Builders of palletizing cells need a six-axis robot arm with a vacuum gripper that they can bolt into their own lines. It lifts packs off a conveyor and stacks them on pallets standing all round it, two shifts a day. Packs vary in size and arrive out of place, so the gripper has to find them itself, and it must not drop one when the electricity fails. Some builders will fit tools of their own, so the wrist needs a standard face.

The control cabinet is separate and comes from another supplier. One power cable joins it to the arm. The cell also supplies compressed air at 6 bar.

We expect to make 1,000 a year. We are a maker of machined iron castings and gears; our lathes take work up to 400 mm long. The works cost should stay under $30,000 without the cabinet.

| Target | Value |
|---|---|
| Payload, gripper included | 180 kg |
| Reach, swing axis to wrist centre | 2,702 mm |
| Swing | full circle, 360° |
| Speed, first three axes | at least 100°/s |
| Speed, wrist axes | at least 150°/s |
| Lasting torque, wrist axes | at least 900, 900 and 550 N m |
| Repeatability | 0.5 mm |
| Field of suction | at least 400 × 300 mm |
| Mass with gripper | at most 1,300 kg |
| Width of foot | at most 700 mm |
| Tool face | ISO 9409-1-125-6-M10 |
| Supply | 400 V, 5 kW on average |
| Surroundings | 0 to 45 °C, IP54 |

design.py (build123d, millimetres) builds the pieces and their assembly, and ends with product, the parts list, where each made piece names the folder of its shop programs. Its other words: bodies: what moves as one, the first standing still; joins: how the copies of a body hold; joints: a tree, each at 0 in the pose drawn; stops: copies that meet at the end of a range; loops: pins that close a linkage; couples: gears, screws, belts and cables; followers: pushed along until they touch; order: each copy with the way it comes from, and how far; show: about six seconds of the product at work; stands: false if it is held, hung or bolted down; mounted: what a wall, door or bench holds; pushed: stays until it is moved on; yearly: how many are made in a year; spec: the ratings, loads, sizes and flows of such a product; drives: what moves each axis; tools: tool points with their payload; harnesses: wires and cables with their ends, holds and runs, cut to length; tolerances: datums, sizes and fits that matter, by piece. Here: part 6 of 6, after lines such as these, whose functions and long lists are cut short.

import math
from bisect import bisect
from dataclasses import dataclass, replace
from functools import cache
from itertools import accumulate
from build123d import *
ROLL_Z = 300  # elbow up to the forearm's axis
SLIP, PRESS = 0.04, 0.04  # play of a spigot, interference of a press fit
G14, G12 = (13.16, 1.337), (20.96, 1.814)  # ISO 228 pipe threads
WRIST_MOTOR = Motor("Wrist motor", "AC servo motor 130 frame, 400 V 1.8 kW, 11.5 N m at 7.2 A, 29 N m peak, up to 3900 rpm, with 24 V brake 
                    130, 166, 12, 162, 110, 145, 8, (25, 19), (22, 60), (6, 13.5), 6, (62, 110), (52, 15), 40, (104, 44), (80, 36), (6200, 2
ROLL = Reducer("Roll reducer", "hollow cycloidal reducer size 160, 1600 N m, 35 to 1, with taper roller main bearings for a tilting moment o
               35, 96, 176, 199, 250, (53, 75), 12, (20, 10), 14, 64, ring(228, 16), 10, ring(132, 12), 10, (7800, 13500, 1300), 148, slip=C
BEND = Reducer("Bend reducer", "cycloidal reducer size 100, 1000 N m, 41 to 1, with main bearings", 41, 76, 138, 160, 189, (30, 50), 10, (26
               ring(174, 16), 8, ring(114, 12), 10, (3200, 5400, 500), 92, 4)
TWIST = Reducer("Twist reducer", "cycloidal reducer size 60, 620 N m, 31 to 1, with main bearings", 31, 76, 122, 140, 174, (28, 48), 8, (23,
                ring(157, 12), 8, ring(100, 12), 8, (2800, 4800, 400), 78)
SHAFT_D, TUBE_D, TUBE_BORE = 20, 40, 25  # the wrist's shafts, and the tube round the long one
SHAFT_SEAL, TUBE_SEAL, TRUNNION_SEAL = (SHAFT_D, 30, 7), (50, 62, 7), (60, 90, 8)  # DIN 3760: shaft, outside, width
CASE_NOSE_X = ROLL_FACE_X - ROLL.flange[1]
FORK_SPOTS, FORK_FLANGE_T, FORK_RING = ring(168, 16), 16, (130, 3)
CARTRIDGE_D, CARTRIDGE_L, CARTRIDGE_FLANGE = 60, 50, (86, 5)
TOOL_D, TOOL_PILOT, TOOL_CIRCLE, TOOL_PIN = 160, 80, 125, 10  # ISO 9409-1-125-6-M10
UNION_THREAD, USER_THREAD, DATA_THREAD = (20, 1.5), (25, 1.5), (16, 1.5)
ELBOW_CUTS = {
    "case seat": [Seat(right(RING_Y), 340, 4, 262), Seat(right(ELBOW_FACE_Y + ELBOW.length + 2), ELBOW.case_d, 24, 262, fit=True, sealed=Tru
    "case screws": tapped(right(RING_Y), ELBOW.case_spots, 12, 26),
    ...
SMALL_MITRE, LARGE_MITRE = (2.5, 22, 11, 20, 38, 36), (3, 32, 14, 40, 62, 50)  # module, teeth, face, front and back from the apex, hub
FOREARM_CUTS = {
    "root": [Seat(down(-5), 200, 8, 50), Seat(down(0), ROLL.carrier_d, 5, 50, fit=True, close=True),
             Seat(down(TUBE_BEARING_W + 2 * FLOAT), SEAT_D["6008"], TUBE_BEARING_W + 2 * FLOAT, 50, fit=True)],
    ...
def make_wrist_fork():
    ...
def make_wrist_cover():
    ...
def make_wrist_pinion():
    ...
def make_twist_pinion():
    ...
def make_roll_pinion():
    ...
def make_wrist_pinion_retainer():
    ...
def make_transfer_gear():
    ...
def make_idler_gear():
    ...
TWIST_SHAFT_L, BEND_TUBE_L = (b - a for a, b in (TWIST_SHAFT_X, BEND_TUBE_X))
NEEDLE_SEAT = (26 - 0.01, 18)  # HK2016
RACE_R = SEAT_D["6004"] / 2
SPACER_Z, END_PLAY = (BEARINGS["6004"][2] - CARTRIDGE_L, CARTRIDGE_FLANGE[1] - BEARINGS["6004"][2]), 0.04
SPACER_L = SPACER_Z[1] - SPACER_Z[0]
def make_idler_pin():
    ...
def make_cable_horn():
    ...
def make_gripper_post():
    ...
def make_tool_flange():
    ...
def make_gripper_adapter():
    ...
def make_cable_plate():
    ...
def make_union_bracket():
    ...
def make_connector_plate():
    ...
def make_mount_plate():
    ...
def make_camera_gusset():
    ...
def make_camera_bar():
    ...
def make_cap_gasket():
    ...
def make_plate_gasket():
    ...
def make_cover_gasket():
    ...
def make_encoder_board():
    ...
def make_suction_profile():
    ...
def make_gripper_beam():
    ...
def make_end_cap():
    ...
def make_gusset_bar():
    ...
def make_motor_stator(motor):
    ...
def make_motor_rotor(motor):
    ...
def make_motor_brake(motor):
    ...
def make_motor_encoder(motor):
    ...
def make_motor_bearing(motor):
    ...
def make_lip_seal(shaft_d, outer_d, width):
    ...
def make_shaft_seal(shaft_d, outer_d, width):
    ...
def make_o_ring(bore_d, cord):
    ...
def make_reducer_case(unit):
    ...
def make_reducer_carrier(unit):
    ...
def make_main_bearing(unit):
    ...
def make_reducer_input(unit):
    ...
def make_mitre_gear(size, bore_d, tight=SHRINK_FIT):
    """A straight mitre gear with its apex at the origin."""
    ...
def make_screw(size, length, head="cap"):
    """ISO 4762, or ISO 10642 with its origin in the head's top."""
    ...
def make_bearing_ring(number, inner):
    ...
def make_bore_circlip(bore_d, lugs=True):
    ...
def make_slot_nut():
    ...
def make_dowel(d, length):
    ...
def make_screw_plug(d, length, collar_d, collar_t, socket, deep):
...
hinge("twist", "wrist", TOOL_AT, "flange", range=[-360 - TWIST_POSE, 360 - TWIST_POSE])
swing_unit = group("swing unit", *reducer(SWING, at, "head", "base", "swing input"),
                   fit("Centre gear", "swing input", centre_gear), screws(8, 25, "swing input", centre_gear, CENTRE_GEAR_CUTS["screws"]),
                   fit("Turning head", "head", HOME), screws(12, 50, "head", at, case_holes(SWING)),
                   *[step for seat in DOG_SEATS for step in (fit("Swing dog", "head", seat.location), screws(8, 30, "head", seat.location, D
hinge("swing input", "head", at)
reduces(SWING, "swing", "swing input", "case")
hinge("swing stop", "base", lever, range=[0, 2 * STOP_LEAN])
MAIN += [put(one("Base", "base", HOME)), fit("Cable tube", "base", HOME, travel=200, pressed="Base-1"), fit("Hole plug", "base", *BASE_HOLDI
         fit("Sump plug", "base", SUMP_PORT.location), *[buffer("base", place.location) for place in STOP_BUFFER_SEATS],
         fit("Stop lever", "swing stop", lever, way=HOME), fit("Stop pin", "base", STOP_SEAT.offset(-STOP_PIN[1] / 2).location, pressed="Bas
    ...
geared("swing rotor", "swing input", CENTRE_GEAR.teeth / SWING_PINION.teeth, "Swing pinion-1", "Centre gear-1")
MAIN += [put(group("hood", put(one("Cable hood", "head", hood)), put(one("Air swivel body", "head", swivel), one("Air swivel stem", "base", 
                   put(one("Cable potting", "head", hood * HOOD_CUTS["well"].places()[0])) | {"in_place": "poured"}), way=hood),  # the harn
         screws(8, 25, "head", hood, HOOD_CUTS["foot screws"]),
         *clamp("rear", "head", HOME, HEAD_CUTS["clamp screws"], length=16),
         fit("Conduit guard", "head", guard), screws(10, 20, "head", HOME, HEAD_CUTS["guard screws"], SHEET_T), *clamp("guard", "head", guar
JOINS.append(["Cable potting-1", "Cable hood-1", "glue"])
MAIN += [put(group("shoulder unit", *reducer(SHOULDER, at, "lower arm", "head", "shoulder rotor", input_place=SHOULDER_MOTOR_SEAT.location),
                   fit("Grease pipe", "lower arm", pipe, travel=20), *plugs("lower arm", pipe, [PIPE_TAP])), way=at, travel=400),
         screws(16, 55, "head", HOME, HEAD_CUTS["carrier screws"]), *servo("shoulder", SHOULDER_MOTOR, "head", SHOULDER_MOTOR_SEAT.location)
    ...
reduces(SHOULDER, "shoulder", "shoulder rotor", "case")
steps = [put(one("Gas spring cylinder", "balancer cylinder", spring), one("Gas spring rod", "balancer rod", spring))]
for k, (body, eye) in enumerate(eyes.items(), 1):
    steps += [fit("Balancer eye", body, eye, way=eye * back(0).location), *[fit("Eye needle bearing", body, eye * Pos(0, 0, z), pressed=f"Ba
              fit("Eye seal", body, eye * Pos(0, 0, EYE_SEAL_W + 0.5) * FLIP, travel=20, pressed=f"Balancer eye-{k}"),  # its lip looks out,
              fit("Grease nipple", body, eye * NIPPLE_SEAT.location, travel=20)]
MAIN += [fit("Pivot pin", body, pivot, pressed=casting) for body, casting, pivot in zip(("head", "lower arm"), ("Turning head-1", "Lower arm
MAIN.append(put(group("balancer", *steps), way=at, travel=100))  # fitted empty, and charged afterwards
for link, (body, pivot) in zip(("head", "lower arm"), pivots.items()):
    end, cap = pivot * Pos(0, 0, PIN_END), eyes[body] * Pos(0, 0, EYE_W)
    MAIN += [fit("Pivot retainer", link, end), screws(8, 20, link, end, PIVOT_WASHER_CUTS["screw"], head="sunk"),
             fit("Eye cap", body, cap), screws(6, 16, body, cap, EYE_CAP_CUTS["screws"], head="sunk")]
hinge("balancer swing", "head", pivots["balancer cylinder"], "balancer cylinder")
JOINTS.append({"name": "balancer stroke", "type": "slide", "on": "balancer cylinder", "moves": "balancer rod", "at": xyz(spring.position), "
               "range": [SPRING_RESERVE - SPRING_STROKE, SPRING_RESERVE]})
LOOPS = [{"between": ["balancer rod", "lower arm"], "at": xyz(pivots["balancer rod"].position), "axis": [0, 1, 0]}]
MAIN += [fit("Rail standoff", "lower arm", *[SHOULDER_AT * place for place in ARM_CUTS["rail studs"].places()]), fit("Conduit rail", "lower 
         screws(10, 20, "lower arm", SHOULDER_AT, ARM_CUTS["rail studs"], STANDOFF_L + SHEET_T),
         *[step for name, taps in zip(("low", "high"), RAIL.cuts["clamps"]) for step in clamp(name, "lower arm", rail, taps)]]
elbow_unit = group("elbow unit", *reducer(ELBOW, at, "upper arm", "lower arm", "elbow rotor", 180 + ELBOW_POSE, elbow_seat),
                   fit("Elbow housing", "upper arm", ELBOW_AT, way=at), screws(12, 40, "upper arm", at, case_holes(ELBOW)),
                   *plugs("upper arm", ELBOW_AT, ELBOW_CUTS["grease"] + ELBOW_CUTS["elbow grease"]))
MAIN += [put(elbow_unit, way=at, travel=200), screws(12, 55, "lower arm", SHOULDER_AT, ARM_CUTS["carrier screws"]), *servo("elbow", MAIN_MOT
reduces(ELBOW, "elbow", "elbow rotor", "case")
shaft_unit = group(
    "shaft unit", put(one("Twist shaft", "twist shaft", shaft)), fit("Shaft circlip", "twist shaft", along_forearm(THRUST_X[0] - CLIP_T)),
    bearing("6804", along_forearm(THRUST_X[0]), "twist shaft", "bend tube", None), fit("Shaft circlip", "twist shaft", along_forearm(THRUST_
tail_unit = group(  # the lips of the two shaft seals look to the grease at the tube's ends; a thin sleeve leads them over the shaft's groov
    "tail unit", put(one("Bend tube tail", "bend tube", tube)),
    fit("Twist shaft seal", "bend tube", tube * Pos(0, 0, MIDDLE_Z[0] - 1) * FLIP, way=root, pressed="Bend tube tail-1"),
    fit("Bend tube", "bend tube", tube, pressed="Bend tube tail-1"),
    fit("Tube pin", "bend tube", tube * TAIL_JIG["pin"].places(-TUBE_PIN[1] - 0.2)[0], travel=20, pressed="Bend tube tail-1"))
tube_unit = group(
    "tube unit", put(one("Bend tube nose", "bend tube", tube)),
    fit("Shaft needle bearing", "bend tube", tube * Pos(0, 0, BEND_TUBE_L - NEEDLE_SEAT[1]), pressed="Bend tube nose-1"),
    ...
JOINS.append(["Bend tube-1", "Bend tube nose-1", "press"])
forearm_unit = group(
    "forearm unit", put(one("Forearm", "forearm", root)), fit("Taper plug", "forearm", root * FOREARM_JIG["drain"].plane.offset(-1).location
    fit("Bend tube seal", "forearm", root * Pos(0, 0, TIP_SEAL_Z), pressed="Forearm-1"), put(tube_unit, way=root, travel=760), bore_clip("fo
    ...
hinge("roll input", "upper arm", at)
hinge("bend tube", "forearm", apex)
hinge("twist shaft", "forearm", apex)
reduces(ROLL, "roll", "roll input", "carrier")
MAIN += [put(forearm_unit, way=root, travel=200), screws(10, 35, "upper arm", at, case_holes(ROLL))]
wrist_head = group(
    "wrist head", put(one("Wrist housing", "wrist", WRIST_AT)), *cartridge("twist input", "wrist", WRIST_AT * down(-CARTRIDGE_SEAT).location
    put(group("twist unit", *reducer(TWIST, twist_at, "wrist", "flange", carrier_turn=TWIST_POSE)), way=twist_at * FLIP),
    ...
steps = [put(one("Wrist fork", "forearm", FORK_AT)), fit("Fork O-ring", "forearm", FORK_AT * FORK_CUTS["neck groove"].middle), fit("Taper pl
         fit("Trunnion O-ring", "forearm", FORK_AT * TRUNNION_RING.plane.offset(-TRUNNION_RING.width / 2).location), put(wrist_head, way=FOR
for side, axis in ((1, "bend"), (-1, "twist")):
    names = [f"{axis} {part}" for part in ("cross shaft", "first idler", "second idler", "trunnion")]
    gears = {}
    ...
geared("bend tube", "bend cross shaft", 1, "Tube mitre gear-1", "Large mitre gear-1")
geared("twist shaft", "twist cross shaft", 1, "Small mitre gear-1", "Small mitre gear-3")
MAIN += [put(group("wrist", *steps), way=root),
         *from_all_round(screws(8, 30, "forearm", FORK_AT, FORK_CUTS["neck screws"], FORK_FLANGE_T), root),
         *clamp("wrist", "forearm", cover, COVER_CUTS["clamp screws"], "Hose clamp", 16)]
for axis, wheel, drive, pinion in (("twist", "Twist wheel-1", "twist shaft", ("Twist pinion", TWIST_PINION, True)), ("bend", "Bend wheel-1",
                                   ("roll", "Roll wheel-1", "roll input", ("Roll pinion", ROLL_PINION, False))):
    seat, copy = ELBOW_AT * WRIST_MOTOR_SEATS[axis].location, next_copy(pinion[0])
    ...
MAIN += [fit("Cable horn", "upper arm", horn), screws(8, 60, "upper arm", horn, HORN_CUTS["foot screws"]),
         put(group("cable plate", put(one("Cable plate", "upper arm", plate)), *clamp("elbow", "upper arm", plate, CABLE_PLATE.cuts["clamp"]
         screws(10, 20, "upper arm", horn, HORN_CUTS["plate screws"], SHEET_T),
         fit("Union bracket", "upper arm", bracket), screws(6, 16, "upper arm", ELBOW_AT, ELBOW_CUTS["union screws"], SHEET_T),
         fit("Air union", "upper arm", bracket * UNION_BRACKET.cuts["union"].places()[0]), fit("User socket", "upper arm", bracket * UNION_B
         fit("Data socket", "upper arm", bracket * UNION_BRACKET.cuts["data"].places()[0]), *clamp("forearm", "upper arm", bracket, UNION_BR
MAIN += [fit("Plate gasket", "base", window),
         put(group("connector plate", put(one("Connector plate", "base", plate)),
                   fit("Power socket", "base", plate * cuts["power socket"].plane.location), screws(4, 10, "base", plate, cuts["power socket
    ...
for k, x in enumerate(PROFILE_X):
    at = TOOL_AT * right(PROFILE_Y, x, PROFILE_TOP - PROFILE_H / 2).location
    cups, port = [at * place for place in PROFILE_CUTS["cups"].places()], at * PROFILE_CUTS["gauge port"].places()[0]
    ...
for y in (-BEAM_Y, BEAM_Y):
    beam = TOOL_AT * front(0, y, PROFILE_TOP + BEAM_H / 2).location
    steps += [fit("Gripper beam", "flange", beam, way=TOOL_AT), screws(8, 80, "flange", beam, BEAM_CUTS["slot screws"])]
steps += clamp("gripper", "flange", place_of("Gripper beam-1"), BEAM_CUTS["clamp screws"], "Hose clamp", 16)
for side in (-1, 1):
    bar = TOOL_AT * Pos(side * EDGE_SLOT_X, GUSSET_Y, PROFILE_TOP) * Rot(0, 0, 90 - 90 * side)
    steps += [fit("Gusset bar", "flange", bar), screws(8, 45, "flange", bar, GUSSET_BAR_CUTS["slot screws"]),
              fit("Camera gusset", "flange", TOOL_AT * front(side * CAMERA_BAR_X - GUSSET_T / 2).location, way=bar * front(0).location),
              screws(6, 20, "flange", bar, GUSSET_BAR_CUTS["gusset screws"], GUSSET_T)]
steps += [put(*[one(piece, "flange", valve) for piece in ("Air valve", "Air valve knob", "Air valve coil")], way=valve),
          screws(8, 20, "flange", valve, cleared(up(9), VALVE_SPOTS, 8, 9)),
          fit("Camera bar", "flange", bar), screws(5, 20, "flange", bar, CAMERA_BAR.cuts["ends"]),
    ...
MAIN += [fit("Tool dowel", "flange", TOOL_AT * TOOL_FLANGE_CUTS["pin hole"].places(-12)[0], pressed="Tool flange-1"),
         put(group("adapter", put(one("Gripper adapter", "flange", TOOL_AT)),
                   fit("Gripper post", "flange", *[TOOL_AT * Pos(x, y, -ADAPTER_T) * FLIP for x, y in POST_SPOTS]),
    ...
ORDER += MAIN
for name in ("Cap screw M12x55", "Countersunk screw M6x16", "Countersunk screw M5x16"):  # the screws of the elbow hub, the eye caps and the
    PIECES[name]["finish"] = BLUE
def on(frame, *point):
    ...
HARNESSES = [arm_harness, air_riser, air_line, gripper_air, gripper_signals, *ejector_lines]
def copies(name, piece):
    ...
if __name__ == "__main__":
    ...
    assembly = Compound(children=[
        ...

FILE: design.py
        *copies("Twist reducer O-ring", make_o_ring(TWIST.case_d - 5, 3)),  # Twist reducer O-ring
        *copies("Carrier O-ring 78", make_o_ring(TWIST.face_ring, 2)),  # Carrier O-ring 78
        *copies("Bend reducer case", make_reducer_case(BEND)),  # Bend reducer case
        *copies("Bend reducer carrier", make_reducer_carrier(BEND)),  # Bend reducer carrier
        *copies("Bend reducer input", make_reducer_input(BEND)),  # Bend reducer input
        *copies("Bend reducer main bearing", make_main_bearing(BEND)),  # Bend reducer main bearing
        *copies("Bend reducer lip seal", make_lip_seal(BEND.carrier_d - SLIP, BEND.carrier_d + 10, 7)),  # Bend reducer lip seal
        *copies("Bend reducer O-ring", make_o_ring(BEND.case_d - 5, 3)),  # Bend reducer O-ring
        *copies("Carrier O-ring 92", make_o_ring(BEND.face_ring, 2)),  # Carrier O-ring 92
        *copies("Bearing 6912 inner ring", make_bearing_ring("6912", inner=True)),  # Bearing 6912 inner ring
        *copies("Bearing 6912 outer ring", make_bearing_ring("6912", inner=False)),  # Bearing 6912 outer ring
        *copies("Bore circlip 85", make_bore_circlip(85, lugs=False)),  # Bore circlip 85
        *copies("Trunnion seal", make_shaft_seal(*TRUNNION_SEAL)),  # Trunnion seal
        *copies("Trunnion O-ring", make_o_ring(CARTRIDGE_D - 1, 2)),  # Trunnion O-ring
        *copies("Tool flange", make_tool_flange()),  # Tool flange
        *copies("Wrist fork", make_wrist_fork()),  # Wrist fork
        *copies("Fork O-ring", make_o_ring(*FORK_RING)),  # Fork O-ring
        *copies("Taper plug", make_taper_plug(10, 8, 5)),  # Taper plug
        *copies("Large mitre gear", make_mitre_gear(LARGE_MITRE, SHAFT_D)),  # Large mitre gear
        *copies("Transfer gear", make_transfer_gear()),  # Transfer gear
        *copies("Idler pin", make_idler_pin()),  # Idler pin
        *copies("Idler gear", make_idler_gear()),  # Idler gear
        *copies("Bearing 6204 inner ring", make_bearing_ring("6204", inner=True)),  # Bearing 6204 inner ring
        *copies("Bearing 6204 outer ring", make_bearing_ring("6204", inner=False)),  # Bearing 6204 outer ring
        *copies("Cover gasket", make_cover_gasket()),  # Cover gasket
        *copies("Wrist cover", make_wrist_cover()),  # Wrist cover
        *copies("Hose clamp", make_hose_clamp()),  # Hose clamp
        *copies("Wrist motor stator", make_motor_stator(WRIST_MOTOR)),  # Wrist motor stator
        *copies("Wrist motor brake", make_motor_brake(WRIST_MOTOR)),  # Wrist motor brake
        *copies("Wrist motor encoder", make_motor_encoder(WRIST_MOTOR)),  # Wrist motor encoder
        *copies("Wrist motor bearing", make_motor_bearing(WRIST_MOTOR)),  # Wrist motor bearing
        *copies("Wrist motor shaft seal", make_lip_seal(WRIST_MOTOR.collar[0], WRIST_MOTOR.seal_d, 7)),  # Wrist motor shaft seal
        *copies("Wrist motor rotor", make_motor_rotor(WRIST_MOTOR)),  # Wrist motor rotor
        *copies("Motor O-ring 114", make_o_ring(WRIST_MOTOR.o_ring, 2)),  # Motor O-ring 114
        *copies("Wrist pinion", make_wrist_pinion()),  # Wrist pinion
        *copies("Twist pinion", make_twist_pinion()),  # Twist pinion
        *copies("Wrist pinion retainer", make_wrist_pinion_retainer()),  # Wrist pinion retainer
        *copies("Roll pinion", make_roll_pinion()),  # Roll pinion
        *copies("Cable horn", make_cable_horn()),  # Cable horn
        *copies("Cable plate", make_cable_plate()),  # Cable plate
        *copies("Union bracket", make_union_bracket()),  # Union bracket
        *copies("Air union", make_feed_through(UNION_THREAD, 24, 8)),  # Air union
        *copies("User socket", make_feed_through(USER_THREAD, 30)),  # User socket
        *copies("Data socket", make_feed_through(DATA_THREAD, 19)),  # Data socket
        *copies("Plate gasket", make_plate_gasket()),  # Plate gasket
        *copies("Connector plate", make_connector_plate()),  # Connector plate
        *copies("Power socket", make_power_socket()),  # Power socket
        *copies("Board standoff", make_board_standoff()),  # Board standoff
        *copies("Encoder board", make_encoder_board()),  # Encoder board
        *copies("Suction profile", make_suction_profile()),  # Suction profile
        *copies("Slot nut", make_slot_nut()),  # Slot nut
        *copies("Cup fitting", make_cup_fitting()),  # Cup fitting
        *copies("Suction cup", make_suction_cup()),  # Suction cup
        *copies("Vacuum switch", make_vacuum_switch()),  # Vacuum switch
        *copies("Cap gasket", make_cap_gasket()),  # Cap gasket
        *copies("End cap", make_end_cap()),  # End cap
        *copies("Cap plug", make_screw_plug(G12[0], 14, 26, 4, 10, 7.5)),  # Cap plug
        *copies("Ejector", make_ejector()),  # Ejector
        *copies("Gripper beam", make_gripper_beam()),  # Gripper beam
        *copies("Gusset bar", make_gusset_bar()),  # Gusset bar
        *copies("Camera gusset", make_camera_gusset()),  # Camera gusset
        *copies("Air valve", make_air_valve()),  # Air valve
        *copies("Air valve knob", make_air_valve_knob()),  # Air valve knob
        *copies("Air valve coil", make_air_valve_coil()),  # Air valve coil
        *copies("Camera bar", make_camera_bar()),  # Camera bar
        *copies("Camera body", make_camera_body()),  # Camera body
        *copies("Camera end", make_camera_end()),  # Camera end
        *copies("Camera end screw", make_camera_screw()),  # Camera end screw
        *copies("Tool dowel", make_dowel(TOOL_PIN, 24)),  # Tool dowel
        *copies("Gripper adapter", make_gripper_adapter()),  # Gripper adapter
        *copies("Gripper post", make_gripper_post()),  # Gripper post
        *copies("Mount plate", make_mount_plate()),  # Mount plate
        *copies("Cap screw M3x6", make_screw(3, 6)),  # Cap screw M3x6
        *copies("Cap screw M4x10", make_screw(4, 10)),  # Cap screw M4x10
        *copies("Cap screw M5x20", make_screw(5, 20)),  # Cap screw M5x20
        *copies("Cap screw M6x10", make_screw(6, 10)),  # Cap screw M6x10
        *copies("Cap screw M6x12", make_screw(6, 12)),  # Cap screw M6x12
        *copies("Cap screw M6x16", make_screw(6, 16)),  # Cap screw M6x16
        *copies("Cap screw M6x20", make_screw(6, 20)),  # Cap screw M6x20
        *copies("Cap screw M6x25", make_screw(6, 25)),  # Cap screw M6x25
        *copies("Cap screw M8x20", make_screw(8, 20)),  # Cap screw M8x20
        *copies("Cap screw M8x25", make_screw(8, 25)),  # Cap screw M8x25
        *copies("Cap screw M8x30", make_screw(8, 30)),  # Cap screw M8x30
        *copies("Cap screw M8x35", make_screw(8, 35)),  # Cap screw M8x35
        *copies("Cap screw M8x45", make_screw(8, 45)),  # Cap screw M8x45
        *copies("Cap screw M8x60", make_screw(8, 60)),  # Cap screw M8x60
        *copies("Cap screw M8x80", make_screw(8, 80)),  # Cap screw M8x80
        *copies("Cap screw M10x20", make_screw(10, 20)),  # Cap screw M10x20
        *copies("Cap screw M10x25", make_screw(10, 25)),  # Cap screw M10x25
        *copies("Cap screw M10x35", make_screw(10, 35)),  # Cap screw M10x35
        *copies("Cap screw M10x100", make_screw(10, 100)),  # Cap screw M10x100
        *copies("Cap screw M12x30", make_screw(12, 30)),  # Cap screw M12x30
        *copies("Cap screw M12x35", make_screw(12, 35)),  # Cap screw M12x35
        *copies("Cap screw M12x40", make_screw(12, 40)),  # Cap screw M12x40
        *copies("Cap screw M12x50", make_screw(12, 50)),  # Cap screw M12x50
        *copies("Cap screw M12x55", make_screw(12, 55)),  # Cap screw M12x55
        *copies("Cap screw M12x120", make_screw(12, 120)),  # Cap screw M12x120
        *copies("Cap screw M16x55", make_screw(16, 55)),  # Cap screw M16x55
        *copies("Countersunk screw M5x12", make_screw(5, 12, "sunk")),  # Countersunk screw M5x12
        *copies("Countersunk screw M5x16", make_screw(5, 16, "sunk")),  # Countersunk screw M5x16
        *copies("Countersunk screw M6x16", make_screw(6, 16, "sunk")),  # Countersunk screw M6x16
        *copies("Countersunk screw M6x25", make_screw(6, 25, "sunk")),  # Countersunk screw M6x25
        *copies("Countersunk screw M6x50", make_screw(6, 50, "sunk")),  # Countersunk screw M6x50
        *copies("Countersunk screw M8x20", make_screw(8, 20, "sunk")),  # Countersunk screw M8x20
        *copies("Countersunk screw M10x25", make_screw(10, 25, "sunk")),  # Countersunk screw M10x25
    ])

# The motors give their rated torque without end up to 1500 rpm. The top speeds take 3200 to 4020 rpm, and are reached for a second in a move.
DRIVES = {  # rated and peak N m at the joint, degrees a second, and the joint that drags its motor along
    "swing": (3100, 7800, 125, None), "shoulder": (6000, 15000, 115, None), "elbow": (4600, 11600, 125, None),
    "roll": (1000, 2400, 182, None), "bend": (1000, 2400, 175, "roll"),
    "twist": (618, 1500, 265, "roll")}  # the bend drags it along too
STOPPED = {"balancer stroke": [["Gas spring rod-1", "Gas spring cylinder-1"]] * 2, "swing stop": [["Stop lever-1", f"Buffer pad-{k}"] for k in (1, 2)]}


def close_seat(seat, **more):
    """A seat that is held to IT7 about its size as drawn."""
    return {"at": xyz(seat.plane.from_local_coords((seat.r, 0, 2))), "size": "JS7", **more}


NOSE_SEAT, ROOT_SEAT = close_seat(ELBOW_CUTS["nose"][1]), close_seat(FOREARM_CUTS["root"][1])

TOLERANCES = {
    "Elbow housing": {"datums": [[CASE_NOSE_X, 0, ROLL_Z + ROLL.case_d / 2 + 5], NOSE_SEAT["at"]],
                      "features": [NOSE_SEAT, *(close_seat(seat, position=0.06) for seat in ELBOW_CUTS["wrist motor seats"] if seat.close)]},
    "Forearm": {"datums": [[ROLL.carrier_d / 2 - 5, 0, 0], ROOT_SEAT["at"]], "features": [ROOT_SEAT]},
    "Bend tube nose": {"features": [{"at": [NEEDLE_SEAT[0] / 2, 0, BEND_TUBE_L - NEEDLE_SEAT[1] / 2], "size": "JS6"}]},
    "Bearing spacer": {"datums": [[SHAFT_D / 2 + 2, 0, 0]], "features": [{"at": [SHAFT_D / 2 + 2, 0, SPACER_L], "place": 0.01}]},
    "Bearing cartridge": {"datums": [[RACE_R - 1, 0, SPACER_Z[0]]], "features": [{"at": [RACE_R - 1, 0, SPACER_Z[1] - END_PLAY], "place": 0.02}]},
    "together": [["Bend tube", "Bend tube tail"], ["Bend tube", "Bend tube nose"]],
}

product = {
    "name": "Six-axis palletizing robot arm with vacuum gripper",
    "yearly": 1000,
    "pieces": PIECES,
    "bodies": BODIES,
    "joins": JOINS,
    "joints": JOINTS,
    "loops": LOOPS,
    "couples": COUPLES,
    "stops": [{"joint": joint["name"], "at": end, "between": pair} for joint in JOINTS if joint["name"] in STOPPED for end, pair in zip(joint["range"], STOPPED[joint["name"]])],
    "followers": [{"joint": "swing stop", "between": ["Stop lever-1", "Turning head-1"], "pushed": True}],
    "drives": [{"joint": axis, "by": [MOTORS[axis][2][0], MOTORS[axis][3]], "rated": rated, "peak": peak, "speed": speed, "brake": True, **({"with": other} if other else {})}
               for axis, (rated, peak, speed, other) in DRIVES.items()],
    "tools": [{"on": "Tool flange-1", "at": xyz(TOOL_AT.position), "payload_kg": 180}],  # the gripper counts toward it
    "harnesses": HARNESSES,
    "tolerances": TOLERANCES,
    "order": ORDER,
    "show": [
        {"move": {"shoulder": 40, "elbow": -5, "bend": 45, "twist": -32}, "seconds": 1.3},
        {"move": {"shoulder": 10, "elbow": 5, "bend": 5}, "seconds": 0.9},
        {"move": {"swing": -90, "shoulder": -30, "elbow": -20, "bend": -10, "twist": 58}, "seconds": 1.3},
        {"move": {"shoulder": 42, "elbow": -18, "bend": 60}, "seconds": 1.3},
        {"move": {"swing": -40, "shoulder": 0, "elbow": 0, "roll": 45, "bend": 40, "twist": 0}, "seconds": 1.1},
        {"move": {"swing": 0, "roll": 0, "bend": 0}, "seconds": 0.8}],
    "stands": False,
    "mounted": ["Base-1"],
    "spec": {"grams": 1020000 + 30000,  # the robot, and an estimate for the gripper
             "ip": 54,  # gear rooms, connector plate and cable hood are sealed, and the milled sole lies on the floor plate
             "volts": 400, "watts": 5000, "celsius": [0, 45], "mates": [["Tool flange-1", "PCD 125"]],
             "flows": [{"of": "air", "bar": 6, "in": on(place_of("Air union-2"), 0, 0, FEED_THROUGH[0] - 2), "out": on(place_of("Ejector-1"), 0, 0, 22), "bore": 5}]},
}
